**Hand-over after the customer visit: tracked bomb disposal robot**

The customer sells equipment to police and army bomb disposal teams from a catalogue. They want a tracked robot with an arm, a gripper and cameras that one person can carry to the scene. It goes up to suspect objects in place of the officer. They expect to sell 150 a year.

**Carrying and stowing**
- 15.9 kg ready for use, with batteries and detectors.
- Fits a vehicle locker 900 mm long, 500 mm wide and 450 mm high, detectors fitted.

**Driving**
- 8 km/h on flat ground.
- Climbs 35° slopes, and stairs of 200 mm rise and 280 mm going.

**Handling**
- Lifts 5.4 kg at 600 mm ahead of the arm's turning axis, on level ground.
- Reaches 850 mm unloaded.
- Grips objects up to 100 mm wide.
- If power or radio fails, the arm and gripper must hold their load.
- The operator needs to see ahead, behind, the gripper at work, and a zoomed overview.

**Detectors**
The teams already own three, and want them read close to the object:
- chemical: 102 × 43 mm in section, 650 g
- gas: 70 × 58 mm in section, 700 g
- radiation, with its data adapter: 370 g

**Power**
- Runs on the BB-2557/U packs the teams stock: 112 × 62 × 70 mm, 650 g, 28.8 V, 3.4 Ah, 10 A at most.
- Four hours on a charge, mostly standing and watching, with short drives.
- Packs are changed in the field without tools.

**Environment**
- Outdoor use, IP67, −20 to +50 °C.

Processes and suppliers are ours to choose.

**Design reasoning**

## What the brief asks in newtons and watts

I size the drives for 18.3 kg, because my first parts estimate lands there and not at 15.9 kg.

- **Slope:** 18.3 × 9.81 × sin 35° = 103 N. At the belt's 72.6 mm pitch radius that is 3.7 N m a side.
- **Lift:** 5.4 × 9.81 × 0.59 m = 31 N m at the shoulder. With the arm, head and detectors I estimate 47 N m, and 77 N m at full stretch.
- **Supply:** both tracks at 4.7 N m and full speed deliver 359 W. With losses and electronics they draw about 17 A, so one 10 A pack is too few and two are needed.

## Getting over a step higher than the wheels

| Question | Option | Result |
|---|---|---|
| 200 mm step | Plain tracks, axle above the step | Wheels over 400 mm tall; no room for the arm in a 450 mm locker |
| | **Small tracks with swinging flippers** | Axle at 82 mm; flipper tip axle reaches 292 mm |
| Battery place | Inside the hull | Every change opens the seal |
| | **Inside the track loops** | Uses empty room; hull stays shut |
| Shoulder gear | Worm, 60 mm wheel | 64 N m puts 2.1 kN on its teeth; worm and motor stick out |
| | **Planets and strain wave gear on the axis** | All inside a 72 mm drum |
| Detectors | On the deck | Less arm torque, but far from the object |
| | **On forearm and head** | Chemical and gas read about 0.25 m from the grip, radiation about 0.6 m; the shoulder carries them |

The flippers also brace the robot. Lowered ahead, they move the tipping edge about 200 mm in front of the front axle. Without them, the lift needs the robot's own centre of mass 177 mm behind that axle (5.4 × 600 / 18.3), which an outstretched arm does not leave.

## Tracks without a tensioner

Each track is polyurethane moulded over an endless polyester tape. It spans 2 mm less than the 456 mm wheelbase and is wound on with about 140 N. There is no tensioner to clog or adjust.

A 200 W gearmotor drives each rear axle through 5.8 × 3 = 17.4:1. It gives 4.7 N m at 365 rpm, or 10 km/h, and 9 N m at its peak, at lower speed.

The flippers share one 15 mm shaft through both front hubs. A 50 W motor turns it through 190 × 3 = 570:1, with 16 N m rated. Raising the front needs about 12.5 N m, with the mass centred between the axles. A clutch slips at 32 N m, which limits what a fall puts on the gearhead.

## An arm that holds when the power goes

The links are 400 mm from shoulder to elbow and 529 mm from elbow to grip.

| | Shoulder | Elbow |
|---|---|---|
| Ratio | 498:1 | 374:1 |
| Rated / peak | 64 / 120 N m | 37 / 70 N m |
| Motor torque at rated load (efficiency 0.67) | 0.19 N m | 0.15 N m |
| Brake, 0.32 N m × ratio | 159 N m | 120 N m |
| Load at full stretch, 5.4 kg (estimate) | 77 N m | 35 N m |

The planetary stage sits in the otherwise empty cup of the strain wave gear, so it adds no length. Crossed roller bearings take the tilting moment at the turret, shoulder and elbow.

The lower link is a 35 mm tube. At its bored ends the wall is 1.3 mm, and 77 N m gives 69 MPa there. Its cross pins lie level, near the neutral axis.

In the gripper, an M5 screw drives two parallelogram fingers that open to 117 mm. Holding 5.4 kg at a friction of 0.6 takes 44 N a pad. At a thread friction of 0.12, the motor's 0.5 N m gives about 1.1 kN of thrust, and close to 100 N a pad where the linkage is weakest. The thread locks itself: it rises 3.3°, and even a friction of 0.08 holds up to 5.3°.

## Keeping water out

The two hull covers squeeze 2 mm foam to 1.3 mm, down onto metal stops. Threads in the hull's side walls for pods and bearing cartridges are blind. Screws through the belly and covers sit on bonded seals. Axles run in lip seals on hardened sleeves, and the arm joints have O-rings. A port in the nose allows a leak test.

## Materials and processes at 150 a year

| Pieces | Material | Process and what it asks |
|---|---|---|
| Hull, covers, gripper body, head | 6061-T6 | Milled; inner corners take a cutter's radius |
| Turret, joint housings, forearm root, flipper plates | 7075-T6 | Turned and milled; higher stress |
| Rear axles, flipper shaft | 7075-T6 | Turned; steel sleeves under the seals |
| Arm tubes | 6061-T6 | Drawn tube, sawn and bored |
| Hull and axle gears | 16MnCr5 | Hobbed, case-hardened, bore ground |
| Planets | Phosphor bronze | Hobbed; run on steel pins in grease |
| Battery doors, visor, covers 1 to 2 mm thick | 5052-H32 | Laser-cut, some bent |
| Tracks | TPU over PET cord | Moulded; the tape needs locating noses |
| Wheels, battery pods | PA6 | Moulded with draft |
| Flipper guides and skids | PA12 | Sintered powder; no tool |

Only tracks, wheels and pods get moulds.

Motors, reducers, brakes, bearings, slip rings, cameras, radio and computer are bought.

## Wires through turning joints

Turret, wrist and head turn endlessly, so each has a slip ring: 18, 8 and 12 ways. At shoulder and elbow the harness runs through an 8 mm tube on the axis. It is made in five lengths, with plugs at both joint boards and in each end of the lower link.

Four cameras give the views: one in the front of the arm base, one at the rear, one over the gripper and a zoom camera in the head. On the turret, the drive camera would look away from the path whenever the arm turns, and its housing would add 0.1 kg. The arm base stands still, and has room for camera and lamp side by side where the turret's cone meets its front face.

## Order of assembly and service

1. Rear axles, track motors and flipper drive go into the open hull, then the boards.
2. The arm base with its turret is plugged in while the deck is still off; the deck lid then closes the hull.
3. The shoulder is built on the turret's cheek. Forearm, elbow, wrist, gripper and head come from the bench as one unit.
4. Pods, front wheels, tracks and batteries follow, then the flippers.

To change a battery, the flippers must point forward, clear of the door. One wing screw is undone, the door slides 7 mm off its stud, and the pack is unplugged and comes out sideways.

## Check against the brief

| Target | Verdict |
|---|---|
| 15.9 kg | **Missed:** estimate 18.2 kg. Stock reducers, motors and milled parts cost the difference. The robot must lose 2.3 kg and what the longer flippers and their stronger drive add. With skins of 1.5 to 2 mm the milled parts will hardly give all of it, so bought and moulded parts must get lighter too, though a lighter hull tips sooner; would the customer accept any excess that stays? |
| Locker 900 × 500 × 450 | Width met, 437 mm. Length about 750 mm from fingertips to antennas, height about 370 mm; both to be measured |
| 8 km/h | Met by gearing: 10 km/h |
| 35° slope | Torque met: 3.7 of 4.7 N m. Grip to be tested |
| Stairs | **Missed:** tracks and flippers bear over 658 mm, just short of two step pitches (688 mm), so it may rock. The flippers must reach 50 mm further, 20 mm past two pitches; raising the front then takes about 15 N m. Their plates, guides and tracks have to be worked out for that length, and the climb tested. On the steps the arm's control must lean the arm forward too: mass centred between the axles lies 228 mm ahead of the rear one, less than a pitch, and rocks back |
| 5.4 kg at 600 mm | **Missed:** bracing the lift asks 26 N m of the flippers' drive, which is rated 16 N m. Shoulder torque met on estimate: 47 of 64 N m. With the forearm level the elbow carries 35 of 37 N m, too close for an estimate: the forearm must be weighed, and lightened if it asks more. Stability needs the stronger flipper drive, then a test |
| 850 mm reach | Length met: 939 mm with the fingers shut. Stability to be tested, with the flippers down ahead |
| 100 mm grip | Met: 117 mm |
| Holds without power | Shoulder, elbow and gripper met by calculation: brakes and a self-locking screw. The brakes of turret and wrist are to be tested |
| Four views, three detectors | Views met: the forward camera sits in the arm base, so it looks ahead wherever the turret points. Detectors open: the radiation detector stays about 0.6 m from the grip. The teams must say whether that is close enough; if not, it must move to the forearm |
| Four hours | To be tested. 196 Wh allows 49 W on average; computer, radio and cameras take about 20 W |
| Packs without tools | Met with the flippers forward. Once the packs are flat, the brake locks flippers left pointing back, and forcing them round takes the clutch's 32 N m, or 152 N at the tip. The robot's control must swing them forward while charge is left |
| IP67, −20 to +50 °C | To be tested |

Weak spots that remain:

- With 5.4 kg at full stretch the robot tips forward. The arm's control must stop it short of that, and of tipping sideways, by the angles of turret, shoulder and elbow, slope, flipper position and load, at limits still to be found by test. The arm's motors weigh the load while lifting it, as gear friction hides it from them at rest.
- Bracing the lift at 600 mm puts an estimated 26 N m on the flippers, above their drive's rated 16 N m and close to the clutch's 32 N m. With 2.3 kg off the hull it is about 31 N m. The flippers' gearhead, brake and clutch must grow to hold that with room for jolts, which adds weight. Their motor ends 1.5 mm from the turret's, so the two must be laid out anew.
- The turret's 12 N m slews a full load at 600 mm only up to about 15° of side slope.
- At the shoulder's 120 N m peak, friction alone asks 9.5 kN of each output screw. At the elbow's 70 N m, with five screws on a 19 mm circle, it asks 9.8 kN. Both need a torque test.
- A blow on the braked shoulder or elbow can exceed its reducer's momentary limit, as gear friction adds to the brake's hold. The supplier must confirm what they bear. If that is too little, weaker brakes must slip first, yet hold the load. A blow test must show that this is enough, as the rotor's inertia loads the reducer too.

## Not yet safe from tipping over

The lighter parts, the longer flippers, their stronger drive and any weaker joint brakes are not in the model that follows. The arm's reach limit, the flippers with their drive, and the joint brakes hold up its release; the weight must be settled before the first sale.

design.py (build123d, millimetres) builds the pieces and their assembly, and ends with product, the parts list, where each made piece names the folder of its shop programs. Its other words: bodies: what moves as one, the first standing still; joins: how the copies of a body hold; joints: a tree, each at 0 in the pose drawn; loops: pins that close a linkage; couples: gears, screws, belts and cables; cables: drawn only; order: each copy with the way it comes from, and how far; show: about six seconds of the product at work; yearly: how many are made in a year; spec: the ratings, loads, sizes and flows of such a product; drives: what moves each axis; tools: tool points with their payload; tolerances: datums, sizes and fits that matter, by piece. Part 1 of 6:

FILE: design.py
"""Man-packable tracked bomb disposal robot with flippers, a five-axis arm, a pan-tilt head and three detectors."""

import math
from contextlib import contextmanager
from functools import cache
from itertools import pairwise
from types import SimpleNamespace

from build123d import *


# The robot looks toward -y and its left is +x. The origin lies on the floor under the middle of the front axle.

# ---- Pose
FLIPPER_UP = 26  # flippers above level
TURRET_TURN = -5  # arm to the robot's right
LINK_UP = 33  # lower link above the deck, leaning back
FOREARM_DOWN = 15  # forearm below level
CRANK_OPEN, CRANK_SHUT = 70, -8.5  # gripper cranks from straight ahead

# ---- Tracks and wheels
AXLE_Z, WHEELBASE = 82, 456
TOOTH_PITCH, TOOTH_HIGH, TOOTH_ROOT, TOOTH_TIP = 12, 3, 6.6, 4.6
CORD_DEPTH, CORD_THICK, CORD_NOSE, CORD_NOSE_TEETH = 1, 0.6, 0.8, 3  # a tape of polyester cords lies on a belt's pitch line, on the mould's noses in every third gap
TRACK_CORD, FLIPPER_CORD = 32, 16  # widths of the tapes
TRACK_STRETCH, FLIPPER_STRETCH = 2, 1  # the belts span so much less than their wheels, and are wound on
TRACK_X, TRACK_WIDE, TRACK_THICK, TRACK_CLEATS = 141, 66, 2, 24
WHEEL_TEETH, WHEEL_WIDE, GUIDE_RIDGE, SPOKES = 38, 38, 4, 20
HUB_HEX, HUB_D = 30, 38.6  # the wheels are pressed on hexagons
CLIP_GROOVE, CLIP_WIDE, CLIP_ROOM = 28.6, 1.6, 4  # DIN 471, 30 x 1.5: keeps a main wheel against its collar
IDLER_COLLAR, IDLER_LIP = 1.5, 0.8
HUB_SEAT_R = 11.995  # M7 seat of the 24 mm bearings; the other pressed seats, k5 and K7, are drawn at their nominal size
BOND = 0.02  # play of a seat that takes retaining compound
LEAD_ANGLE, LAND_LEAD, TUBE_LEAD = 20, 0.9, 1.1  # lead-ins of radial O-rings, ISO 3601-2: their angle, and their length on a cheek's land and in the forearm tube
DRAFT = math.tan(math.radians(1))
FLIPPER_X, FLIPPER_LONG = 197, 210
FLIPPER_WEB, FLIPPER_SKIN, FLIPPER_RIM, FLIPPER_SPAR = 7, 1.2, 2, (26, 6)  # the plate is pocketed from its right side, along a spar of these widths at hub and tip
FLIPPER_WIDE, FLIPPER_THICK, FLIPPER_CLEATS = 35, 2, 20
FLIPPER_TEETH, TIP_TEETH, FLIPPER_BELT_TEETH = 36, 10, 59
FLIPPER_GAP, FLIPPER_WHEEL_WIDE, FLANGE_R, FLANGE_THICK = 5, 16, 71, 3
FLIPPER_BOSS = 6.9  # half the length of the plate's hub
GUIDE_WIDE, GUIDE_PINS, GUIDE_PIN_DEPTH, GUIDE_PLAY, GUIDE_CHEEK = 31, (78, 174), 7, 0.5, 2.4
TIP_AXLE_D, TIP_AXLE_LONG, TIP_BOSS, TIP_FLANGE, TIP_GAP = 10, 31, 4, 1.5, 0.3
TIP_BEARING, TIP_LIP, TIP_GRIP = (8, 16, 5), 1.5, 0.08  # two bearings 688 are pressed into each roller, against a lip
FLIPPER_SQUARE, SQUARE_PLAY = 12.4, 0.1  # the flippers sit on squares at the shaft's ends

# ---- Hull
HULL_X, NOSE_R, HULL_TOP = 104, 60, 101
GASKET, GASKET_SQUEEZED, STOP_D, BASE_DOWEL_Y = 2, 1.3, 7, -48  # the covers are screwed down on metal stops, which squeeze the foam by 35%
WALL_X, BOSS_X, FLOOR_Z, CAVITY_R, HOLLOW_ARC, HOLLOW_R = 102, 93.5, 24, 8.5, 67, 10
TERRACES = ((63, 54.5), (56, 51), (50, 47.5), (45, 44), (40, 39.5), (36, 34.5), (33, 30), (30, 24.5), (27, 17), (25, 8), (FLOOR_Z, 0))  # floor height, reach beyond the axles
COVER_SCREW_X, SEAM_Y, SEAM_SCREW_X, BEAM_WIDE, BEAM_THICK = 97, 70, 34, 20, 8
BEAM_THREADS = {3: 6.8, 4: 6.4}
BASE_SCREW_Y = (-40, SEAM_Y - 5.5)
DECK_SCREW_Y = (SEAM_Y + 5.5, 140, 228, 316, 385, 485)
BASE_TOP, CONE_TOP, DECK_TOP, DECK_FLANGE, BASE_SKIN, DECK_SKIN = 118, 132, 136, 3, 2, 1.5
BASE_SCREW_SEAT = 112
DECK_RIBS, DECK_RIB, DECK_RIB_Z, RADIO_BOSS = (122, 169, 216, 263, 310, 356, 400, 444, 488), 2, 130, 9  # ribs across the deck lid's skin pass between the ports, and carry the radio
RELIEF_WIDE, CONE_RELIEFS = 6.5, ((43.5, 126, ((160, 237), (60, 66))), (48.5, 122, ((190, 207), (60, 40))))  # grooves under the cone: radius, top, and each arc's start and sweep
BASE_CONE = (60, 42)  # foot and top; the front face cuts an arch off the foot
CARTRIDGE_HOLES = [(y, z) for y in (-21, 21) for z in (-8, 8)]
CARTRIDGE_PILOT, CARTRIDGE_IN, CARTRIDGE_FLANGE, CARTRIDGE_OUT = 30, 15, 4, 15.5
CARTRIDGE_SEAL, RELIEF_DEEP, WALL_THREAD = (33, 0.8), 8, 7  # seat of an O-ring 30 x 1; the side walls' threads are blind
GUARD_X, GUARD_WIDE, GUARD_THICK, GUARD_ARC, GUARD_SCREWS = 98, 12, 1.5, (-45, 17), (-14, 8)
TEST_PORT_X, TEST_PORT_ANGLE = -21, -10
GLAND_Y, GLAND_Z = 350, 70
POD_Y, POD_LONG, POD_DEEP, POD_WALL = WHEELBASE / 2, 300, 66, 1.5
POD_BOTTOM, POD_SHELF, POD_TOP, POD_CELL, POD_DRAFT = 15, 34, 146, 5, math.tan(math.radians(0.6))
POD_SCREWS = [(y, z) for y in (-88, 88) for z in (45, 85)]
PANEL_Z, PANEL_HIGH, PANEL_THICK, PANEL_FLANGE, PANEL_FLANGE_LONG, LATCH_THICK = 90, 108, 1, 8, 264, 1
PANEL_EDGE, FINGER_HOLE, FINGER_HOLE_AT = 0.25, 26, (130, 0)  # the door's ends and its finger hole are chamfered on both faces
STUD_Z, LATCH_Z, KEYHOLE_SLIDE = 45, 135, 7  # the door hangs on a stud below and is locked by a wing screw above
POD_POST_FLATS, POD_POST_SEAT, POD_RIB_PITCH, CRADLE_WALL = 8, 3, 42, 2.2
BATTERY, BATTERY_Z = (62, 112, 70), 52
BASE_PORT, DECK_PORTS = (-62, -35), ((12, 196), (-55, 196), (-55, 250))
ANTENNA_X, ANTENNA_Y, ANTENNA_KNUCKLE, ANTENNA_LEAN, ANTENNA_LONG = 93, 503, 22, 20, 205
REAR_CAMERA_Z, SWITCH_X = 119, -35  # rear camera and main switch
HANDLE_X, HANDLE_Z, HANDLE_D, HANDLE_WALL, HANDLE_END = 84, 183, 16, 3, 386
HANDLE_STRAIGHT, HANDLE_R, HANDLE_BEND, HANDLE_TIP = 210, 110, 30, 34
HANDLE_POST_Y, HANDLE_THREAD = (190, 263), 11.5

# ---- Hull drives
SHAFT_D, SHAFT_END_D, KEY, KEY_LONG = 15, 12, 5, 12
MODULE, PINION_TEETH, GEAR_TEETH, PINION_WIDE, GEAR_WIDE, BACKLASH = 1, 20, 60, 10, 8, 0.08
GEAR_HUB, GEAR_RECESS, GEAR_WEB = 22, 52, 2.5
MOTOR_BACK, MOTOR_DOWN = 32, 24  # from the front axle to the flipper motor; a track motor lies level with its axle
GEARHEAD_D, GEARHEAD_PILOT, GEARHEAD_CIRCLE, GEARHEAD_SHAFT = 32, 21, 26, 8
MOUNT_THICK, MOUNT_FOOT, MOUNT_R, MOUNT_SCREWS, MOUNT_DOWELS, PINION_KEY = 5.5, 8, 18.5, 14.5, 4, 3
BRIDGE_THICK, BRIDGE_SPREAD, BRIDGE_SCREW_Z, BRIDGE_DOWEL_Z, BUSH = 8, 8.5, -21.5, -16.5, (8, 10, 8)
TRACK_GEAR_X, CLUTCH_GEAR_X, CLUTCH_PIN_X, CLUTCH_D, CLUTCH_SLEEVE, CLUTCH_FLATS, CLUTCH_BOSS, CLUTCH_RECESS = 76, 68.5, 84.5, 40, 20, 17.6, 26, 3

# ---- Boards and boxes in the hull
BOARD_Z, BOARD_THICK = 31.5, 1.6
DRIVE_BOARD, DRIVE_HOLES, DRIVE_BOARDS = (66, 64), (58, 56), ((42, 356), (-42, 356), (42, 106), (-42, 106))
POWER_BOARD, POWER_HOLES, POWER_AT = (170, 90), (122, 62), (0, 196)
POWER_PLUGS = {"left battery": (50, 39), "right battery": (-50, 39), "left track": (30, 38), "right track": (-30, 38), "computer": (0, 27),
               "flipper": (36, -38), "turret": (-36, -38), "arm": (0, -38), "payload": (-50, -39), "switch": (-19, 20), "resistor": (76, 30)}
DRIVE_PLUGS = {"supply": (0, 25), "motor": (-5.7, -25), "encoder": (-28, 0)}
COMPUTER, COMPUTER_HOLES, COMPUTER_AT = (100, 58, 24), (92, 50), (0, 278)
RADIO, RADIO_HOLES, RADIO_AT = (66, 100, 20), (54, 88), (0, 400)
RESISTOR, RESISTOR_AT, RESISTOR_HOLES = (16, 50, 15), (0, 425), ((-10.7, -19.8), (10.7, 19.8))  # takes the braking energy, and gives its heat to the belly

# ---- Turret
TURRET_BEARING_Z, TURRET_BEARING, TURRET_LAND = 117, (50, 66, 8), 54
DISC_D, DISC_Z, DISC_TOP, TURRET_BORE = 80, 133, 139, 6
TURRET_GEAR_Z, TURRET_GEAR_CIRCLE, RETAINER_CIRCLE, RETAINER_THICK = 105, 40, 74, 3
TURRET_PLATE_Z, TURRET_PLATE_THICK, TURRET_MOTOR = 99, 4, (-32, 24)
TURRET_POSTS = ((32, 36), (-54, 2), (-20, 52))
SLIP_D, SLIP_LONG, TURRET_SLIP_LONG, SLIP_STUB, SLIP_CIRCLE, SLIP_SLEEVE = 12.4, 18, 26, 5, 18, (7, 5)
CLAMP_GAP, CRUSH = 0.2, 0.04  # the turret's clamps bear on the rings alone; a drum's are faced to suit the rings as measured, and grip them by so much
INDEX_D, INDEX_LONG, INDEX_SWITCH, TURRET_INDEX, PAN_INDEX = 2, 6, (3, 4, 1.5), (12.7, 48), 10.5  # a magnet and a Hall switch give each endless axis its zero
DRIVE_CAMERA_X, DRIVE_LAMP_X, DRIVE_VIEW_Z = -9, 9, 112  # in the arm base's front face, under the arch of its cone

# ---- Shoulder and elbow
SHOULDER_Y, SHOULDER_Z, CHEEK, LINK_LONG = -10, 177, 10, 400
LINK_X, LINK_D, TUBE_WALL, SPIGOT_LONG, GLUE = -23, 35, 1.5, 28, 0.1
SOCKET_WALL = 1.3  # the tubes' ends are bored to size
DRUM_LONG, DRUM_GAP = 79, 0.5
DRUM_FLAT = (2.5, 17)  # on the shoulder drum, opposite the link: its depth, and the station where it ends
S_BEARING, S_CAN, S_WEB, S_STATOR, S_PLATE, S_FLOOR, S_PLATE_END, S_BOARD, S_RIM, S_CAP = 4, 37, 38, 39.5, 53.5, 67.5, 70, 71.5, 76, 77.5
SEAM_SPIGOT, CAP_SPIGOT, STATIC_GROOVE = 4, 4, (1.3, 0.8)  # each carries an O-ring of 1 mm cord in a groove of this width and depth
ROTOR_BEARING, ROTOR_BEARINGS, ROTOR_FLATS, ROTOR_BOSS, ROTOR_SHAFT = (12, 18, 4), (39, 45), 10.8, 21, (24, 58)
STAGE_MODULE, SUN_TEETH, PLANET_TEETH, PLANETS, STAGE_WIDE = 0.5, 31, 17, 3, 4  # a planetary stage lies in each flexspline's cup, in the reducer's grease
PLANET_BORE, PLANET_PLAY, PLANET_END_PLAY, PLANET_HEAD, PLANET_SPIGOT = 4, 0.04, 0.3, (5.5, 1), (3, 6)  # diameter and length of a pin's head and of its pressed end
RING_D, RING_SEAT, RING_SKIRT, RING_GRIP, SPIGOT_GRIP = 36.5, 34.5, 3, 0.06, 0.02  # the ring gear's skirt is pressed over the clamp ring's rim
GENERATOR_HUB, GENERATOR_LIP, GENERATOR_SPACER, SUN_HUB, CLAMP_RING_THICK, CLAMP_PILOT = 29, 1, (13.5, 1.5), 13.8, 6, 2
FLEX_BOSS, SPLINE_HOLE, SPLINE_PIN, STATOR_LONG, BRAKE_HUB = 3, 3.5, 12, 13.5, (14, 18, 4)  # the hub's square, its size over the corners, and its length
CAP_CIRCLE, CAP_WELL, BOARD_SPACER, JOINT_BOARD_D, JOINT_BOARD_THICK, JOINT_BOARD_FLAT, FILM_THICK = 41, 2, 3, 55, 1.2, 22, 0.25
ENCODER_MAGNET, ENCODER_R, ENCODER_DIE = (15, 4), 11.6, 0.4  # the sensor lies in the magnet's middle plane, in 99 mT along the radius and 40 across it
WIRE_TUBE_D, WIRE_TUBE_WALL, WIRE_HOLE, HARNESS_HOLE, JOINT_BRIDGE, TUBE_BUSH = 8, 0.5, 5, 7, (-2, -13.6), (10, 3)
JOINT_PLUGS = {"axis power": (11.8, 4.1), "axis bus": (14.5, -3.5), "axis video": (14.5, -10.2), "link power": (17.9, 4.1), "link bus": (18.9, -3.5), "link video": (18.9, -10.2),
               "motor": (-2.3, -22.4), "sensors": (16.4, 11.2), "brake": (3.3, 12.2)}
HARNESS_BUSH = (6, 2.5)  # its bore, which passes the flat plugs, and its length
POWER_HARNESS, SIGNAL_HARNESS, BOLT_PITCH = 2, 1.4, 22.5  # a spline has sixteen holes: eight for screws, two for pins and, in the shoulder, two for the harnesses
SPIGOT_BORE, LINK_SOCKET = 25, 8
# The reducers have the sizes of the CSG-20-2A and CSG-17-2A cup sets, and the brakes those of the thin BXR-025
SHOULDER = SimpleNamespace(name="Shoulder", d=72, spline=70, thick=7.5, circle=62, cup=51, reach=21.5, boss=32, bore=16, out=24, screws=8, ratio=160,
                           bearing=(40, 51, 5), land=44, stator=54, rotor=36, brake=39, brake_circle=33)
ELBOW = SimpleNamespace(name="Elbow", d=62, spline=60, thick=6.5, circle=54, cup=43, reach=20, boss=27.2, bore=10, out=19, screws=6, ratio=120,
                        bearing=(30, 41, 5), land=34, stator=48, rotor=33, brake=39, brake_circle=33)

# ---- Forearm, measured from the elbow's axis
FOREARM_X, FOREARM_D, ROOT_X, ROOT_SIDE, ROOT_FRONT, ROOT_TOP, ROOT_STEP = -58, 32, -75, -42, -120, 32, -57
WRIST_Y, WRIST_D, WRIST_LONG, WRIST_SPIGOT = -291, 44, 54, 42
WRIST_SCREW_Z, WRIST_SEAL_Z, WRIST_SEAL_D, WRIST_SLIP_Z = -26.5, -31, 27, 3
WRIST_BEARINGS, WRIST_CAP_Z, WRIST_CAP_CIRCLE, WRIST_LAND, WRIST_CIRCLE, WRIST_WAY = (26, 39), 48, 37.5, 23.5, 15, 20.5
SMALL_MOTOR_D, SMALL_CIRCLE, SMALL_PILOT, SMALL_SHAFT, SMALL_FLATS, SMALL_REACH = 22, 17, 12, 6, 4, 12
WRIST_MOTOR_LONG, GRIP_MOTOR_LONG, HEAD_MOTOR_LONG, DRIVER = 84, 47, 50, (32, 22, 7)
ROOT_BOTTOM, ROOT_HIGH, ROOT_REAR, COVER_THICK = -22, 44, -33, 1
ROOT_COVER_SCREWS = ((-116, -17), (-115.5, 39.5), (-58, 27), (-30, -16), (16, 25))
ROOT_PORT_Y, ARM_PLUG, ADAPTER_PLUG = -100, (12, 11, 18), (8, 10, 12)  # thread, height and reach of the right-angle plugs
HOOP_THICK, HOOP_WALL, CLAMP_R = 10, 3.5, 21
CHEMICAL, CHEMICAL_HOOP_Y = (40, 142, -25, 18), (-280, -208)  # across and up from the tube; rear faces of the hoops
GAS, GAS_HOOP_Y, GAS_INLET = (-96, -26, 22, 80), (-268, -156), (-61, 56)

# ---- Gripper, measured forward from its rear face
GRIP_HALF, GRIP_BOTTOM, GRIP_TOP, GRIP_FLOOR, GRIP_LID, GRIP_BODY, GRIP_JAWS = 34, -15, 22, 2.5, 3, 76, 102
JAW_GAP, JAW_TOP, PLATE_Z, PLATE_THICK, ROOT_HALF = 7.3, 12, 4.1, 3, 3.9
CRANK_PIVOT, LINK_PIVOT, CRANK_LONG, LEVER_LONG, LEVER_BACK = (18, 96), (30, 84), 54, 12, 121
FINGER_LONG, FINGER_HALF, PAD_THICK, PAD_FROM = 68, 9.5, 3, 12
GRIP_MOTOR_F, GRIP_PLATE_SCREWS, GRIP_THRUST_F, GRIP_SEAL_F, GRIP_PITCH = 55, 15, 68, 74, 0.8
GRIP_LID_SCREWS = [(x, -f) for x in (-30, 30) for f in (3.8, GRIP_BODY - 3.8)]
WRIST_CAMERA_SCREWS, WRIST_CAMERA_Z, WRIST_CAMERA_F, WRIST_CAMERA_WAY = ((-16, -48), (16, -48)), 25, 38, (0, -18)
NUT_FRONT, NUT_REAR, NUT_HALF, NUT_SLOT = 7.2, 11, 13.5, (5.8, 9.3)  # from the slots of the lead screw's nut
PIN_PRESS, PIN_RUN, THRUST_WASHER = 3.97, 4.03, 1  # for the gripper's h8 pins; the eyes are masked in the anodising
WRIST_CAMERA_ROOM = ((40.5, 13), (33, 36.5), (27, 38.5))  # steps of the housing's hollow: their front and their height
WRIST_CAMERA_HALF, SENSOR_WAY = 21, (-23, 20)  # where the finger sensor's lead leaves the wrist camera's housing
FINGER_SENSOR, FINGER_SENSOR_F = (8, 14, 5), 14  # on top of the right finger
SENSOR_BOW = ((-65, -26, 38), (-88, -52, 28), (-74, -92, 28))  # its lead bows outward, with the slack that the shutting finger takes up
LAMP_LONG, LAMP_Z, LAMP_SCREWS, LAMP_LEDS, LAMP_ROOM = 11, 18.5, 20, 7, 5.5

# ---- Head
PAN_Y, PAN_TEETH, PAN_WIDE, PAN_FLOOR, PAN_SHELF, PAN_GEAR_Z, PAN_TOP, PAN_LID = 42, 28, 5, 23, 31, 37.5, 44, 2.5
PAN_BELLY = (27, 17)  # front and underside of the housing's deep part
PAN_STUB, PAN_FLATS = 19, 17.4
PAN_NECK, PAN_NECK_Z, PAN_SKIRT, PAN_SKIRT_Z = 31, 50.9, 37, 48.5  # the yoke's skirt hangs over the lid's boss, and runs on an O-ring round its neck
PAN_DUCT, PAN_DUCT_D, SLIP_RECESS = 14, 7, (10, 4.5)  # for the leads of the pan motor, so far ahead of its axis, and of the slip ring
PAN_BOSS_Z, TILT_TEETH, TILT_FACE_X, TILT_GEAR_Z, TILT_BEARING, HEAD_BAND, HEAD_SIDE = -25, 20, -20.5, 5.2, (6, 13, 5), 7, 3.5
PAN_REAR, PAN_BEARING, PAN_BEARING_Z, YOKE_Z, YOKE_THICK, TILT_Z = 90, (20, 27, 4), 45, 53.5, 7, 105
HEAD_HALF, HEAD_FRONT, HEAD_REAR, HEAD_BOTTOM, HEAD_TOP, HEAD_WALL, BEZEL = 38, 22, 43.5, -35, 42, 3, 4
ARM_THICK, ARM_HALF, YOKE_SCREWS, BRACKET_THICK = 6, 15, 9, 2
LENS = (13, 7)
BEZEL_SCREWS = [(x, z) for x in (-34, 34) for z in (-31, 38)]
VISOR_THICK, VISOR_HALF, VISOR_TAB, VISOR_UP, VISOR_LONG, VISOR_CHEEK = 2, 34.5, 30, 35, 68, ((8, 14), (68, 6))  # along the peak, and depth of a cheek there
VISOR_SCREWS, CAMERA_SCREWS = ((20, -10), (-20, -10)), ((6, 14), (20, 14))
HEAD_ANTENNA = (24, 34)
BRACKET_SCREWS, RADIATION_SCREWS, ADAPTER_SCREWS = ((-9, -22), (9, -22)), ((28, 8), (44, -38)), ((76, 0), (96, -34))
ADAPTER_WAY, ADAPTER_PORT, HEAD_RADIO, HEAD_RADIO_AT = 24, (80, -30), (22, 16, 4), (10, 41, 20)  # the adapter's lead leaves the yoke so far left of the pan axis

# ---- Worked out from the sizes above
SIDES = {"left": 1, "right": -1}
LEAD_SLOPE = math.tan(math.radians(LEAD_ANGLE))
PITCH = {2: 0.4, 2.5: 0.45, 3: 0.5, 4: 0.7, 5: 0.8, 6: 1}  # ISO coarse threads
CLEAR = {2: 2.4, 2.5: 2.9, 3: 3.4, 4: 4.5, 5: 5.5, 6: 6.6}  # ISO 273 medium
WHEEL_R, FLIPPER_R, TIP_R = (n * TOOTH_PITCH / math.tau - CORD_DEPTH for n in (WHEEL_TEETH, FLIPPER_TEETH, TIP_TEETH))
TIP_SHOULDER = TIP_BOSS + TIP_GAP + TIP_LIP
FLIPPER_TAPER = math.degrees(math.asin((FLIPPER_R - TIP_R) / FLIPPER_LONG))
COVER_Z = HULL_TOP + GASKET_SQUEEZED
NOSE_Y = round(math.sqrt(NOSE_R**2 - (HULL_TOP - AXLE_Z) ** 2), 1)
MOTOR_Z = AXLE_Z - MOTOR_DOWN
PINION_Z = MOUNT_THICK + 0.5  # from a gearhead's face
BRIDGE_Z = PINION_Z + PINION_WIDE + 0.5
TRACK_MOTOR_X, TRACK_MOTOR_Y, FLIPPER_MOTOR_X = TRACK_GEAR_X - PINION_Z, WHEELBASE - MODULE * (GEAR_TEETH + PINION_TEETH) / 2, CLUTCH_GEAR_X - PINION_Z
SHAFT_SHOULDER = FLIPPER_X + FLIPPER_BOSS + 0.1
HUB_FROM, HUB_TO = TRACK_X - WHEEL_WIDE / 2 - 1, FLIPPER_X - FLIPPER_BOSS - 0.1
TURRET_MOTOR_ANGLE = math.degrees(math.atan2(*TURRET_MOTOR[::-1]))
DRUM_X = -CHEEK / 2
S_MAGNET = S_BOARD + JOINT_BOARD_THICK + ENCODER_DIE - ENCODER_MAGNET[1] / 2
S_BOSS = ROTOR_BEARINGS[1] + ROTOR_BEARING[2] + 0.5
GENERATOR_BEARINGS = [ROTOR_BEARINGS[0] - GENERATOR_SPACER[1] - k * ROTOR_BEARING[2] for k in (2, 1)]
S_GENERATOR, S_SUN, S_RING = GENERATOR_BEARINGS[0] - GENERATOR_LIP, ROTOR_SHAFT[0], ROTOR_SHAFT[0] - 0.5
RING_TEETH, PLANET_CIRCLE = SUN_TEETH + 2 * PLANET_TEETH, STAGE_MODULE * (SUN_TEETH + PLANET_TEETH)
RING_BORE = STAGE_MODULE * (RING_TEETH - 1.6)  # its teeth are cut short, to clear the planets' roots
TUBE_LONG = S_MAGNET + ENCODER_MAGNET[1]
PAN_X = (ROOT_X - CHEEK + ROOT_SIDE) / 2
PAN_MOTOR_Y = PAN_Y + PAN_TEETH * MODULE
TILT_MOTOR_Z = HEAD_BOTTOM + HEAD_WALL - GRIP_BOTTOM - GRIP_FLOOR  # the tilt motor stands on the same plate as the grip motor
TILT_MOTOR_Y = math.sqrt((MODULE * TILT_TEETH) ** 2 - TILT_MOTOR_Z**2)
PAN_LID_SCREWS = [(PAN_X + x, y) for x in (-18.4, 18.4) for y in (ROOT_STEP + 5, 16, PAN_REAR - 5)]
PAN_SCREWS = ((PAN_X - 9, -40), (PAN_X + 10, -40), (ROOT_X - 4, 0))
PAN_WAY = (PAN_X, -47)
CHEEK_WAY = (0, 154)  # where the turret's bore meets the wire channel in its cheek
CHEEK_ANGLE = math.degrees(math.atan2(CHEEK_WAY[1] - SHOULDER_Z, CHEEK_WAY[0] - SHOULDER_Y))
CHEEK_COVER_SCREWS = ((SHOULDER_Y - 16, 155), (SHOULDER_Y + 18.5, 162))


# ======== Sketches and features


def polar(r, angle):
    return r * math.cos(math.radians(angle)), r * math.sin(math.radians(angle))


def ring(d, count, start=0):
    return [polar(d / 2, start + 360 * k / count) for k in range(count)]


def corners(size, at=(0, 0)):
    return [(at[0] + a * size[0] / 2, at[1] + b * size[1] / 2) for a in (-1, 1) for b in (-1, 1)]


def enclosed(edges):
    with BuildSketch(mode=Mode.PRIVATE) as face:
        add(Face(Wire(edges)))
    return face.sketch


def outline(*points):
    """A face through corners: (x, y) is sharp, (x, y, r) rounded, (x, y, -c) chamfered."""
    ends, edges = [], []
    for before, here, after in zip(points[-1:] + points[:-1], points, points[1:] + points[:1]):
        p, r = Vector(here[:2]), here[2] if len(here) > 2 else 0
        u, v = (Vector(before[:2]) - p).normalized(), (Vector(after[:2]) - p).normalized()
        half = math.radians(u.get_angle(v)) / 2
        back = r / math.tan(half) if r > 0 else -r
        ends.append((p + u * back, p + (u + v).normalized() * (r / math.sin(half) - r) if r > 0 else None, p + v * back))
    for (start, crown, end), following in zip(ends, ends[1:] + ends[:1]):
        if crown is not None:
            edges.append(Edge.make_three_point_arc(start, crown, end))
        elif (end - start).length > 1e-6:
            edges.append(Edge.make_line(start, end))
        if (following[0] - end).length > 1e-6:
            edges.append(Edge.make_line(end, following[0]))
    return enclosed(edges)


def rect(x0, x1, y0, y1, r=0):
    return outline((x0, y0, r), (x1, y0, r), (x1, y1, r), (x0, y1, r))


def circles(points, d):
    with BuildSketch(mode=Mode.PRIVATE) as face:
        with Locations(*points):
            Circle(d / 2)
    return face.sketch


def disc(d):
    return circles([(0, 0)], d)


def hexagon(flats):
    return outline(*ring(flats / math.cos(math.pi / 6), 6))


def double_d(d, flats):
    """A round with two flats that face along x."""
    return disc(d) & rect(-flats / 2, flats / 2, -d, d)


def wrapped(*rounds):
    """The face that a string encloses when it is drawn anticlockwise round circles (x, y, r)."""
    ways = []
    for (x0, y0, r0), (x1, y1, r1) in zip(rounds, rounds[1:] + rounds[:1]):
        ways.append(math.degrees(math.atan2(y1 - y0, x1 - x0) - math.acos((r0 - r1) / math.hypot(x1 - x0, y1 - y0))))
    on = lambda circle, angle: Vector(circle[:2]) + Vector(polar(circle[2], angle))
    edges = []
    for k, circle in enumerate(rounds):
        edges.append(Edge.make_three_point_arc(on(circle, ways[k - 1]), on(circle, ways[k - 1] + (ways[k] - ways[k - 1]) % 360 / 2), on(circle, ways[k])))
        edges.append(Edge.make_line(on(circle, ways[k]), on(rounds[(k + 1) % len(rounds)], ways[k])))
    return enclosed(edges)


def channel(start, end, wide):
    return wrapped((*start, wide / 2), (*end, wide / 2))


def curved_slots(r, arcs, wide):
    """Slots round the origin; each arc is its start and its sweep."""
    with BuildSketch(mode=Mode.PRIVATE) as slots:
        for arc in arcs:
            SlotArc(CenterArc((0, 0), r, *arc), wide)
    return slots.sketch


@cache
def gear_teeth(teeth, module=MODULE, inner=False):
    """Involute teeth of 20 degrees pressure angle, or the gaps between inner teeth; one points along +x."""
    r = module * teeth / 2
    high, deep, thinned = (1.25, 1, -BACKLASH) if inner else (1, 1.25, BACKLASH)
    base, root = r * math.cos(math.radians(20)), r - deep * module
    unrolled = lambda at: math.degrees(math.sqrt((at / base) ** 2 - 1) - math.acos(base / at))
    half = lambda at: 90 / teeth - math.degrees(thinned * module / 2 / r) + unrolled(r) - unrolled(max(at, base))
    flank, edges = (max(base, root), r, r + high * module), []
    for a in (360 * k / teeth for k in range(teeth)):
        rise, fall = ([polar(at, a + way * half(at)) for at in (root, *flank)][::-way] for way in (-1, 1))
        edges += [Edge.make_line(*rise[:2])] if root < base else []
        edges += [Edge.make_three_point_arc(*rise[1:]), Edge.make_line(rise[-1], fall[0]), Edge.make_three_point_arc(*fall[:-1])]
        edges += [Edge.make_line(*fall[-2:])] if root < base else []
        edges.append(Edge.make_line(fall[-1], polar(root, a + 360 / teeth - half(root))))
    return enclosed(edges)


def pad(face, z0, z1, on=Plane.XY, mode=Mode.ADD):
    extrude(on.offset(min(z0, z1)) * face, abs(z1 - z0), dir=on.z_dir, mode=mode)


def pocket(face, z0, z1, on=Plane.XY):
    pad(face, z0, z1, on, Mode.SUBTRACT)


def turned(*points, at=Location(), mode=Mode.ADD):
    """Revolves an outline of (radius, height) about z."""
    revolve(at * (Plane.XZ * outline(*points)), Axis(at.position, Plane(at).z_dir), mode=mode)


def sleeve(bore, d, z0, z1, edge=0):
    turned((bore / 2, z0, -edge * bool(bore)), (d / 2, z0, -edge), (d / 2, z1, -edge), (bore / 2, z1, -edge * bool(bore)))


def holes(points, d, z0, z1, on=Plane.XY):
    pocket(circles(points, d), z0, z1, on)


def tapped(points, d, z0, depth, on=Plane.XY):
    """Blind threads from z0 to z0 + depth, with the tap drill two pitches deeper."""
    holes(points, d, z0, z0 + depth, on)
    holes(points, d - PITCH[d], z0, z0 + depth + math.copysign(2 * PITCH[d], depth), on)


def counterbored(points, d, z0, seat, z1, on=Plane.XY):
    holes(points, CLEAR[d], z0, z1, on)
    holes(points, {2: 4.2, 2.5: 5, 3: 6, 4: 7.4, 5: 9}[d], z0, seat, on)


def lead_in(points, d, z, way, size=0.5, on=Plane.XY):
    """A 45 degree chamfer at the mouth z of holes that run along way (1 or -1)."""
    for point in points:
        turned((0, 0), (d / 2 + size, 0), (d / 2, way * size), (0, way * size), at=on.location * Pos(*point, z), mode=Mode.SUBTRACT)


def countersunk(points, d, z0, z1, on=Plane.XY):
    holes(points, CLEAR[d], z0, z1, on)
    lead_in(points, CLEAR[d], z0, math.copysign(1, z1 - z0), (2.24 * d - CLEAR[d]) / 2, on)


def keyway(bore, wide, z0, z1):
    """DIN 6885 keyway toward +x."""
    pocket(rect(0, keyway_reach(bore, wide), -wide / 2, wide / 2), z0, z1)


def keyway_reach(bore, wide):
    return bore / 2 + {3: 1.4, 5: 2.3}[wide]


def keyseat(z):
    """DIN 6885 keyseat toward +x in a shaft along z."""
    with BuildSketch(mode=Mode.PRIVATE) as seat:
        with Locations((0, z)):
            SlotOverall(KEY_LONG, KEY, rotation=90)
    pocket(seat.sketch, SHAFT_D / 2 - 3, SHAFT_D, Plane.YZ)


def two_flats(flats, z0, z1):
    """Mills a shaft along z to two flats that face along x."""
    for way in (-1, 1):
        pocket(rect(way * flats / 2, way * flats, -flats, flats), z0, z1)


def on_nose(x, angle, r=NOSE_R):
    """A frame on the hull's round nose, z outward; the angle is counted up from straight ahead."""
    out = Vector(0, *polar(1, 180 - angle))
    return Plane(Vector(x, 0, AXLE_Z) + out * r, x_dir=(1, 0, 0), z_dir=out)


# ======== Hull and covers


def hull_bays():
    """Where the side walls are thin; between the bays stand the columns that take screws."""
    columns = [(SEAM_Y - 12, SEAM_Y + 12), *((y - 4, y + 4) for y in DECK_SCREW_Y[1:-1])]
    return [(a[1], b[0]) for a, b in pairwise([(0, 26), *columns, (WHEELBASE - 26, 0)])]


def hull_reliefs():
    """Pockets in the outside of the thick parts of the side walls, behind wheels and pods."""
    corner = lambda *far: ((18.5, -22, 4.2), (29, -12, 4.2), *far, (48.5, -30.5, 30), (34, -46.5, 30), (18.5, -54.5, 4.2))
    nose = outline(*((-y, AXLE_Z + z, r) for y, z, r in reversed(corner((29, 4, 4.2), (48.5, 4, 4.2)))))
    tail = outline(*((WHEELBASE + y, AXLE_Z + z, r) for y, z, r in corner((29, 9, 4.2), (56.5, 9, 4.2), (56, -13, 30))))
    return [nose, rect(SEAM_Y - 11, SEAM_Y + 11, FLOOR_Z + 3, 77, CAVITY_R), tail]


def both_sides(ys):
    return [(side * COVER_SCREW_X, y) for side in (1, -1) for y in ys]


def floor_bosses():
    return [*(p for at in DRIVE_BOARDS for p in corners(DRIVE_HOLES, at)), *corners(POWER_HOLES, POWER_AT), *corners(COMPUTER_HOLES, COMPUTER_AT)]


def seam_screws(y):
    return [(side * SEAM_SCREW_X, y) for side in (1, -1)]


def hull_stops():
    return both_sides(BASE_SCREW_Y[:1] + DECK_SCREW_Y[1:])


def beam_stops(y):
    return both_sides([y]) + seam_screws(y)


def under_track_mount(side, spread):
    return [(side * (TRACK_MOTOR_X + MOUNT_THICK - MOUNT_FOOT / 2), TRACK_MOTOR_Y + way * spread) for way in (-1, 1)]


def under_flipper_mount(spread, rows=(MOUNT_FOOT / 2, BRIDGE_Z - MOUNT_FOOT / 2)):
    return [(FLIPPER_MOTOR_X + row, MOTOR_BACK + way * spread) for row in rows for way in (-1, 1)]


def flipper_dowels():
    return under_flipper_mount(MOUNT_DOWELS, [MOUNT_FOOT / 2])


def resistor_screws():
    return [(RESISTOR_AT[0] + x, RESISTOR_AT[1] + y) for x, y in RESISTOR_HOLES]


@cache
def make_hull():
    bottom, beam_z = AXLE_Z - NOSE_R, HULL_TOP - BEAM_THICK
    axles = [(0, AXLE_Z), (WHEELBASE, AXLE_Z)]
    with BuildPart() as hull:
        with BuildSketch(Plane.YZ):
            with Locations((WHEELBASE / 2, AXLE_Z)):
                SlotCenterToCenter(WHEELBASE, 2 * NOSE_R)
        extrude(amount=HULL_X, both=True)
        split(bisect_by=Plane.XY.offset(HULL_TOP), keep=Keep.BOTTOM)
        for floor, reach in TERRACES:
            pocket(rect(-BOSS_X, BOSS_X, -reach, WHEELBASE + reach, CAVITY_R), floor, HULL_TOP)
        pocket(Sketch([rect(-WALL_X, WALL_X, *bay, CAVITY_R).face() for bay in hull_bays()]), FLOOR_Z, HULL_TOP)
        pocket(Sketch([rect(-WALL_X, WALL_X, y - 16, y + 16, CAVITY_R).face() for y, _ in axles]), TERRACES[-3][0], HULL_TOP)
        near, far, tie = MOTOR_BACK - MOUNT_R - 3.5, MOTOR_BACK + MOUNT_R + 3.5, HULL_X - 1  # a pad ties the flipper motor's mount to the side wall
        pad(outline((BOSS_X - 9, -17), (tie, -17), (tie, 0), (BOSS_X, 0), (BOSS_X, -16, CAVITY_R), (BOSS_X - 9, -16)), TERRACES[-3][0], TERRACES[-4][0])
        pad(rect(BOSS_X, tie, -17, 0), TERRACES[-3][0], BOARD_Z)
        for y, turn in ((0, 0), (WHEELBASE, 180)):
            hollow = lambda top: Plane.XZ * outline((-BOSS_X, top), (-BOSS_X, FLOOR_Z - AXLE_Z, HOLLOW_R), (BOSS_X, FLOOR_Z - AXLE_Z, HOLLOW_R), (BOSS_X, top))
            end, centre = Pos(0, y, AXLE_Z) * Rot(0, 0, turn), FLOOR_Z + HOLLOW_R - AXLE_Z
            revolve(end * hollow(0), Axis(end.position, -Plane(end).x_dir), HOLLOW_ARC, mode=Mode.SUBTRACT)
            last = end * Rot(-HOLLOW_ARC, 0, 0)  # the hollow runs out upright, in the radius of its corners
            revolve(last * hollow(centre), Axis((last * Pos(0, 0, centre)).position, -Plane(end).x_dir), 90 - HOLLOW_ARC, mode=Mode.SUBTRACT)
        pocket(rect(-WALL_X, WALL_X, SEAM_Y - BEAM_WIDE / 2 - 0.1, SEAM_Y + BEAM_WIDE / 2 + 0.1, 3.2), beam_z, HULL_TOP)
        pad(outline((FLIPPER_MOTOR_X - 4, near, 4), (BOSS_X, near, CAVITY_R), (BOSS_X, 0), (tie, 0), (tie, far + 10), (BOSS_X, far + 10), (BOSS_X, far, CAVITY_R), (FLIPPER_MOTOR_X - 4, far, 4)), FLOOR_Z, BOARD_Z)
        pad(rect(76, BOSS_X, 0, near) - wrapped((70, 3.3, 3.3), (85.6, 3.3, 3.3), (80, near - 3.3, 3.3), (70, near - 3.3, 3.3)), FLOOR_Z, TERRACES[-2][0])
        pad(circles(hull_stops(), STOP_D), HULL_TOP, COVER_Z)
        pad(circles(floor_bosses(), 8), FLOOR_Z, BOARD_Z)
        tapped(floor_bosses(), 3, BOARD_Z, -6)
        tapped(both_sides(BASE_SCREW_Y[:1]), 4, COVER_Z, -11)
        holes(both_sides([BASE_DOWEL_Y]), 3.98, HULL_TOP - 4, HULL_TOP)
        holes(both_sides([BASE_DOWEL_Y]), 3.8, HULL_TOP - 5, HULL_TOP)
        tapped(both_sides(BASE_SCREW_Y[1:]), 4, beam_z, -11)
        tapped(both_sides(DECK_SCREW_Y[:1]), 3, beam_z, -8)
        tapped(both_sides(DECK_SCREW_Y[1:]), 3, COVER_Z, -7)
        holes(under_flipper_mount(MOUNT_SCREWS), CLEAR[4], bottom, BOARD_Z)
        holes(flipper_dowels(), 3.02, bottom, BOARD_Z)
        holes(resistor_screws(), CLEAR[3], bottom, FLOOR_Z)
        for side in (1, -1):
            wall = (side * (BOSS_X - 1), side * HULL_X, Plane.YZ)
            holes(under_track_mount(side, MOUNT_SCREWS), CLEAR[4], bottom, FLOOR_Z)
            holes(under_track_mount(side, MOUNT_DOWELS), 3.02, bottom, FLOOR_Z)
            holes(axles, CARTRIDGE_PILOT, *wall)
            holes(axles, CARTRIDGE_SEAL[0], side * HULL_X, side * (HULL_X - CARTRIDGE_SEAL[1]), Plane.YZ)
            for relief in hull_reliefs():
                pocket(relief, side * HULL_X, side * (HULL_X - RELIEF_DEEP), Plane.YZ)
            for y in DECK_SCREW_Y[2:5:2]:
                pocket(channel((y, FLOOR_Z + 7), (y, HULL_TOP - 16), 8.4), side * HULL_X, side * (HULL_X - RELIEF_DEEP / 2), Plane.YZ)
            tapped([(y + a, z + b) for y, z in axles for a, b in CARTRIDGE_HOLES] + [(POD_Y + y, z) for y, z in POD_SCREWS], 4, side * HULL_X, -side * WALL_THREAD, Plane.YZ)
            holes([(GLAND_Y, GLAND_Z)], 12.2, *wall)
            for angle in GUARD_SCREWS:
                tapped([(0, 0)], 3, 0, -6, on_nose(side * GUARD_X, angle))
        holes([(y, AXLE_Z) for y, _ in CARTRIDGE_HOLES[::2]], 3, 1 - BOSS_X, -HULL_X, Plane.YZ)  # flipper encoder
        holes([(0, 0)], 4, 0, -9, on_nose(TEST_PORT_X, TEST_PORT_ANGLE))  # leak test port
    return hull.part


@cache
def make_cross_beam():  # seats the gasket where the two covers meet, and ties their edges together
    half, top = BEAM_WIDE / 2 - 0.2, BEAM_THICK + GASKET_SQUEEZED
    rows = {4: BASE_SCREW_Y[1] - SEAM_Y, 3: DECK_SCREW_Y[0] - SEAM_Y}
    with BuildPart() as beam:
        pad(rect(0.3 - WALL_X, WALL_X - 0.3, -half, half, 3.2), 0, BEAM_THICK)
        for x0, x1 in ((3 - BOSS_X, -SEAM_SCREW_X - 5), (5 - SEAM_SCREW_X, SEAM_SCREW_X - 5), (SEAM_SCREW_X + 5, BOSS_X - 3)):
            pocket(rect(x0, x1, 2 - half, half - 2, 4.2), 0, BEAM_THICK - 2)
        for d, y in rows.items():
            pad(circles(beam_stops(y), STOP_D), BEAM_THICK, top)
            holes(both_sides([y]), CLEAR[d], 0, top)
            tapped(seam_screws(y), d, top, -BEAM_THREADS[d])
    return beam.part


@cache
def make_hull_gasket():  # closed-cell foam, self-adhesive; the stops hold it in place
    reach, inner = TERRACES[0][1] - 3, BOSS_X - 3
    with BuildPart() as gasket:
        pad(rect(-HULL_X, HULL_X, -NOSE_Y, WHEELBASE + NOSE_Y, 1), 0, GASKET)
        pocket(rect(-inner, inner, -reach, SEAM_Y - BEAM_WIDE / 2 - 2, CAVITY_R), 0, GASKET)
        pocket(rect(-inner, inner, SEAM_Y + BEAM_WIDE / 2 + 2, WHEELBASE + reach, CAVITY_R), 0, GASKET)
        holes(hull_stops() + beam_stops(BASE_SCREW_Y[1]) + beam_stops(DECK_SCREW_Y[0]), STOP_D + 0.2, 0, GASKET)
        holes(both_sides([BASE_DOWEL_Y]), 4.2, 0, GASKET)
    return gasket.part


@cache
def make_nose_guard():
    outer = NOSE_R + GUARD_THICK
    with BuildPart() as guard:
        pad(disc(2 * outer), -GUARD_WIDE / 2, GUARD_WIDE / 2, Plane.YZ)
        pocket(disc(2 * NOSE_R), -GUARD_WIDE, GUARD_WIDE, Plane.YZ)
        pad(outline((0, 0), *(polar(2 * outer, 180 - a) for a in GUARD_ARC)), -GUARD_WIDE, GUARD_WIDE, Plane.YZ, Mode.INTERSECT)
        for angle in GUARD_SCREWS:
            holes([(0, 0)], CLEAR[3], -1, 3, Plane(Pos(0, 0, -AXLE_Z) * on_nose(0, angle).location))
    return guard.part


def retainer_screws():
    return ring(RETAINER_CIRCLE, 6, TURRET_MOTOR_ANGLE + 30)

@cache
def make_arm_base():
    cheek, blend, (cone_foot, cone_top) = 3, 6, BASE_CONE
    rear, ceiling, plate_top = SEAM_Y - 0.2, BASE_TOP - BASE_SKIN, TURRET_PLATE_Z + TURRET_PLATE_THICK
    bearing_top, seam_y, inner = TURRET_BEARING_Z + TURRET_BEARING[2], BASE_SCREW_Y[1], rear - 4
    with BuildPart() as base:
        pad(rect(-HULL_X, HULL_X, -NOSE_Y, rear), COVER_Z, BASE_TOP)
        with BuildSketch(mode=Mode.PRIVATE) as rim:  # side cheeks that follow the wheels
            with Locations((0, AXLE_Z)):
                Circle(NOSE_R)
            add(rect(-NOSE_R, NOSE_R, AXLE_Z - NOSE_R, BASE_TOP), mode=Mode.SUBTRACT)
            add(rect(3.5 - NOSE_Y, NOSE_Y, BASE_TOP - 2, BASE_TOP))
            fillet([v for v in rim.vertices() if abs(v.Y - BASE_TOP) < 0.01 and abs(v.X) < NOSE_Y - 5], blend)
        for side in (1, -1):
            pad(rim.sketch, side * HULL_X, side * (HULL_X - cheek), Plane.YZ)
        turned((0, BASE_TOP - 1), (cone_foot + 3.2, BASE_TOP - 1), (cone_foot + 3.2, BASE_TOP), (cone_foot, BASE_TOP, blend), (cone_top, CONE_TOP), (0, CONE_TOP))
        pocket(rect(-HULL_X, HULL_X, -2 * NOSE_Y, -NOSE_Y), COVER_Z, CONE_TOP)
        boss = lambda x: ((x + 6, inner, 3.2), (x + 6, seam_y - 5.5, 3), (x - 6, seam_y - 5.5, 3), (x - 6, inner, 3.2))
        pocket(outline((2 - BOSS_X, 4.5 - NOSE_Y, 6.5), (BOSS_X - 2, 4.5 - NOSE_Y, 6.5), (BOSS_X - 2, inner, 6.5), *boss(SEAM_SCREW_X), *boss(-SEAM_SCREW_X), (2 - BOSS_X, inner, 6.5)), COVER_Z, ceiling)
        pocket(rect(-WALL_X + 1, WALL_X - 1, BASE_SCREW_Y[0] + 7, seam_y - 7, 6.5), COVER_Z, ceiling)
        pad(circles(TURRET_POSTS, 8), plate_top, ceiling)
        pocket(disc(RETAINER_CIRCLE + 9) + circles([TURRET_MOTOR], BUSH[1] + 4), COVER_Z, TURRET_BEARING_Z + CLAMP_GAP)
        for r, top, arcs in CONE_RELIEFS:
            pocket(curved_slots(r, arcs, RELIEF_WIDE), COVER_Z, top)
        between_screws = [(TURRET_MOTOR_ANGLE + 60 * k - 20, 40) for k in (1, 2, 3, 5)]
        pocket(curved_slots(RETAINER_CIRCLE / 2 + 2, between_screws, RELIEF_WIDE), COVER_Z, CONE_RELIEFS[0][1])
        pocket(disc(TURRET_BEARING[1]), COVER_Z, bearing_top)
        lead_in([(0, 0)], TURRET_BEARING[1], TURRET_BEARING_Z + CLAMP_GAP, 1)
        pocket(disc(TURRET_LAND + 2.5), COVER_Z, bearing_top + 2.1)
        pocket(disc(TURRET_LAND + 0.3), COVER_Z, CONE_TOP)
        holes([TURRET_MOTOR], BUSH[1] - 0.02, COVER_Z, bearing_top)
        tapped(retainer_screws(), 3, TURRET_BEARING_Z + CLAMP_GAP, 6)
        tapped(TURRET_POSTS, 4, plate_top, 8)
        counterbored(both_sides(BASE_SCREW_Y) + seam_screws(seam_y), 4, BASE_TOP + 1, BASE_SCREW_SEAT, COVER_Z)
        holes(both_sides([BASE_DOWEL_Y]), 4.02, COVER_Z, COVER_Z + 5.5)
        holes(both_sides([BASE_DOWEL_Y]), 3.8, COVER_Z, COVER_Z + 6.5)
        holes([BASE_PORT], 12.2, COVER_Z, BASE_TOP)
        holes([(DRIVE_CAMERA_X, DRIVE_VIEW_Z), (DRIVE_LAMP_X, DRIVE_VIEW_Z)], 12, NOSE_Y, NOSE_Y - 15, Plane.XZ)  # M12 x 1
    return base.part


@cache
def make_deck_lid():
    side, front, rear, ear = BOSS_X - 0.5, SEAM_Y + 0.2, WHEELBASE + NOSE_Y, ANTENNA_Y - 11
    inner, ceiling, face = side - DECK_SKIN, DECK_TOP - DECK_SKIN, SEAM_Y + BEAM_WIDE / 2
    whole = lambda half: outline(*half, *((-x, *rest) for x, *rest in reversed(half)))
    with BuildPart() as lid:
        pad(rect(-HULL_X, HULL_X, front, rear, 1), COVER_Z, COVER_Z + DECK_FLANGE)
        pad(whole([(side, face, 6), (side, ear, 6.5), (HULL_X, ear, 3), (HULL_X, rear, 1)]), COVER_Z, DECK_TOP)
        pocket(whole([(inner, face + DECK_SKIN, 6.5), (inner, ear + 3.5, 2), (WALL_X - 1, ear + 3.5, 6.5), (WALL_X - 1, rear - 3.5, 6.5)]), COVER_Z, DECK_RIB_Z)
        with BuildSketch(mode=Mode.PRIVATE) as cells:  # between the ribs
            for y0, y1 in pairwise((face + DECK_SKIN - DECK_RIB / 2, *DECK_RIBS)):
                add(rect(-inner, inner, y0 + DECK_RIB / 2, y1 - DECK_RIB / 2))
            add(rect(12 - ANTENNA_X, ANTENNA_X - 12, DECK_RIBS[-1] + DECK_RIB / 2, rear - 3.5))
            add(circles(corners(RADIO_HOLES, RADIO_AT), RADIO_BOSS), mode=Mode.SUBTRACT)
            add(rect(HANDLE_X - 6, HULL_X, HANDLE_POST_Y[1] - 6, HANDLE_POST_Y[1] + 6, 5.9), mode=Mode.SUBTRACT)
            fillet([v for v in cells.vertices() if not HANDLE_X - 1 < v.X < HANDLE_X], 6.5)  # but for the column's round nose
        pocket(cells.sketch, COVER_Z, ceiling)
        for x0, x1 in ((12 - ANTENNA_X, SWITCH_X - 9), (9, ANTENNA_X - 12)):  # the rear wall is thick only where the camera and the switch screw in
            pocket(rect(x0, x1, rear - 20, rear - 2, 6.5), COVER_Z, ceiling)
        for y in HANDLE_POST_Y:  # columns that take the handle's pull down to the flange
            pad(outline((side, y - 14), (side, y + 14), (inner, y + 14), (inner, y + 6, 6.5), (HANDLE_X - 6, y + 6, 5.9), (HANDLE_X - 6, y - 6, 5.9), (inner, y - 6, 6.5), (inner, y - 14)), COVER_Z, ceiling)
        holes(both_sides(DECK_SCREW_Y) + seam_screws(DECK_SCREW_Y[0]), CLEAR[3], COVER_Z, DECK_TOP)
        holes(DECK_PORTS, 12.2, ceiling, DECK_TOP)
        holes(corners(RADIO_HOLES, RADIO_AT), CLEAR[3], DECK_RIB_Z, DECK_TOP)
        tapped([(HANDLE_X, y) for y in HANDLE_POST_Y], 5, DECK_TOP, -HANDLE_THREAD)
        holes([(ANTENNA_X, ANTENNA_Y), (-ANTENNA_X, ANTENNA_Y)], 10, COVER_Z, DECK_TOP)  # M10 x 1
        holes([(0, REAR_CAMERA_Z), (SWITCH_X, REAR_CAMERA_Z)], 12, -rear, 5 - rear, Plane.XZ)  # M12 x 1
    return lid.part


@cache
def make_handle():
    """Runs from its grip end along -y, and dips at the front."""
    with BuildPart() as handle:
        with BuildLine(Plane.YZ):
            run = Line((0, 0), (-HANDLE_STRAIGHT, 0))
            dip = JernArc((-HANDLE_STRAIGHT, 0), (-1, 0), HANDLE_R, HANDLE_BEND)
            PolarLine(dip @ 1, HANDLE_TIP, 180 + HANDLE_BEND)
        with BuildSketch(Plane.XZ):
            Circle(HANDLE_D / 2)
            Circle(HANDLE_D / 2 - HANDLE_WALL, mode=Mode.SUBTRACT)
        sweep()
        holes([(0, y - HANDLE_END) for y in HANDLE_POST_Y], CLEAR[5], -HANDLE_D, HANDLE_D)
    return handle.part


@cache
def make_handle_post():
    high = HANDLE_Z - DECK_TOP
    with BuildPart() as post:
        turned((CLEAR[5] / 2, 0), (7, 0, -0.5), (7, high - 3), (CLEAR[5] / 2, high - 3))
        holes([(0, high)], HANDLE_D, -8, 8, Plane.XZ)
    return post.part


# ======== Side pods


def pod_outline(bottom, inset):
    half = POD_LONG / 2 - inset
    return rect(-half, half, bottom + inset, POD_TOP - inset, 6 - inset)


def drafted(section, z0, z1, mode=Mode.ADD):
    """A wall or pocket whose outline, section(more), grows from z0 to z1."""
    loft([Pos(0, 0, z) * section(POD_DRAFT * abs(z - z0)).face() for z in (z0, z1)], ruled=True, mode=mode)


@cache
def make_side_pod():
    """Fills a track's loop: a ribbed skid below, the battery's cradle above. z runs outward from the hull."""
    half, wall, rib_pitch, lean, rib_high = POD_LONG / 2, POD_WALL, 21, POD_DRAFT * POD_DEEP, 30
    long, top = BATTERY[1] / 2 + 0.4, BATTERY_Z + BATTERY[2] + 0.6
    grown = lambda x0, x1, y0, y1, r=0: lambda more: rect(x0 - more, x1 + more, y0 - more, y1 + more, r and r + more)
    with BuildPart() as pod:
        drafted(lambda more: pod_outline(POD_BOTTOM, lean - more), 0, POD_DEEP)
        for k in range(14):
            x = rib_pitch * (k - 6.5)
            drafted(grown(x - 9, x + 9, POD_BOTTOM + wall + 0.5, POD_SHELF - 0.5, 3), POD_DEEP - POD_CELL, POD_DEEP, Mode.SUBTRACT)
        drafted(lambda more: pod_outline(POD_SHELF, wall + lean - POD_DRAFT * wall - more), wall, POD_DEEP, Mode.SUBTRACT)
        for k in range(-3, 4):  # ribs carry the skid
            x0, x1 = (POD_RIB_PITCH * k + way * (POD_RIB_PITCH / 2 - 1.2) for way in (-1, 1))
            drafted(grown(x0, x1, POD_BOTTOM + 2.6, POD_SHELF, 3), POD_DEEP - POD_CELL - wall, 0, Mode.SUBTRACT)
        drafted(grown(-long - CRADLE_WALL, long + CRADLE_WALL, BATTERY_Z - CRADLE_WALL, top + CRADLE_WALL, CRADLE_WALL), rib_high, wall)
        drafted(grown(-long, long, BATTERY_Z, top), wall, rib_high, Mode.SUBTRACT)
        mouth = grown(-long, long, BATTERY_Z, top)  # leads the battery in
        loft([Pos(0, 0, z) * mouth(more).face() for z, more in ((rib_high - 3, 0.1), (rib_high, CRADLE_WALL - 0.6))], ruled=True, mode=Mode.SUBTRACT)
        for way in (-1, 1):
            pocket(outline((BATTERY_Z + 18, rib_high), (BATTERY_Z + 22, 18), (BATTERY_Z + 48, 18), (BATTERY_Z + 52, rib_high)), way * (long - 1), way * (long + 4), Plane.YZ)
            pocket(rect(way * 100, way * (half - 8), POD_SHELF + 14, POD_TOP - 14, 8), 0, wall)
            pocket(rect(way * 64, way * 92, POD_SCREWS[1][1] + 10, POD_TOP - 14, 8), 0, wall)
            for z0, z1 in ((BATTERY_Z - 4, BATTERY_Z + 2), (top - 2, top + 4)):
                pocket(outline((way * 12, rib_high), (way * 14, 8), (way * 38, 8), (way * 40, rib_high)), -z0, -z1, Plane.XZ)
        pocket(rect(8 - long, long - 8, BATTERY_Z + 8, top - 8, 8), 0, wall)
        posts = [(0, STUD_Z), (0, LATCH_Z)]
        for post in posts:  # a hexagon socket keeps each post from turning
            loft([Pos(*post, z) * disc(d).face() for z, d in ((wall, 12.6), (POD_POST_SEAT + 3, 12.4))], ruled=True)
            loft([Pos(*post, z) * hexagon(POD_POST_FLATS + play).face() for z, play in ((POD_POST_SEAT, 0.1), (POD_POST_SEAT + 3, 0.2))], ruled=True, mode=Mode.SUBTRACT)
        countersunk(posts, 4, 0, POD_POST_SEAT)
        holes(POD_SCREWS, CLEAR[4], 0, wall)
    return pod.part


def keyhole(z):
    """Passes over the stud's head, and takes its neck when the door is slid forward."""
    return channel((0, z), (-KEYHOLE_SLIDE, z), 5.2) + circles([(-KEYHOLE_SLIDE, z)], 9.6)


def panel_face():
    """The flat between the bends; x runs to the rear from the pod's middle. Turned over, it serves the other side."""
    half = PANEL_HIGH / 2 - 2 * PANEL_THICK
    with BuildSketch(mode=Mode.PRIVATE) as face:
        add(rect(-POD_LONG / 2, POD_LONG / 2 + 10, -half, half, 3))
        for z in (STUD_Z, LATCH_Z):
            add(keyhole(z - PANEL_Z), mode=Mode.SUBTRACT)
        add(circles([FINGER_HOLE_AT], FINGER_HOLE), mode=Mode.SUBTRACT)
    return face.sketch


@cache
def make_side_panel():
    """The battery's door; z runs inward. Its flanges stiffen it and guide it in the pod."""
    t, half = PANEL_THICK, PANEL_HIGH / 2
    with BuildPart() as panel:
        pad(panel_face(), 0, t)
        chamfer([edge for face in panel.faces().filter_by(Axis.Z) for edge in face.outer_wire().edges()], PANEL_EDGE)
        for z, way in ((0, 1), (t, -1)):
            lead_in([FINGER_HOLE_AT], FINGER_HOLE, z, way, PANEL_EDGE)
        for way in (-1, 1):
            flange = outline((way * (half - 3 * t), 0), (way * half, 0, 2 * t), (way * half, PANEL_FLANGE), (way * (half - t), PANEL_FLANGE), (way * (half - t), t, t), (way * (half - 3 * t), t))
            pad(flange, -PANEL_FLANGE_LONG / 2, PANEL_FLANGE_LONG / 2, Plane.YZ)
    return panel.part


@cache
def make_latch_plate():
    """A strap that is bonded across the door. The wing screw in its round hole keeps the door from sliding off the stud."""
    half = PANEL_HIGH / 2
    with BuildPart() as plate:
        pad(rect(-36, 36, PANEL_Z - half - 1, PANEL_Z + half - 1, 3), 0, LATCH_THICK)
        pocket(keyhole(STUD_Z), 0, LATCH_THICK)
        holes([(0, LATCH_Z)], CLEAR[4], 0, LATCH_THICK)
    return plate.part


# ======== Tracks and wheels


def belt_length(r0, r1, span):
    taper = math.asin((r0 - r1) / span)
    return 2 * span * math.cos(taper) + (r0 + CORD_DEPTH) * (math.pi + 2 * taper) + (r1 + CORD_DEPTH) * (math.pi - 2 * taper)
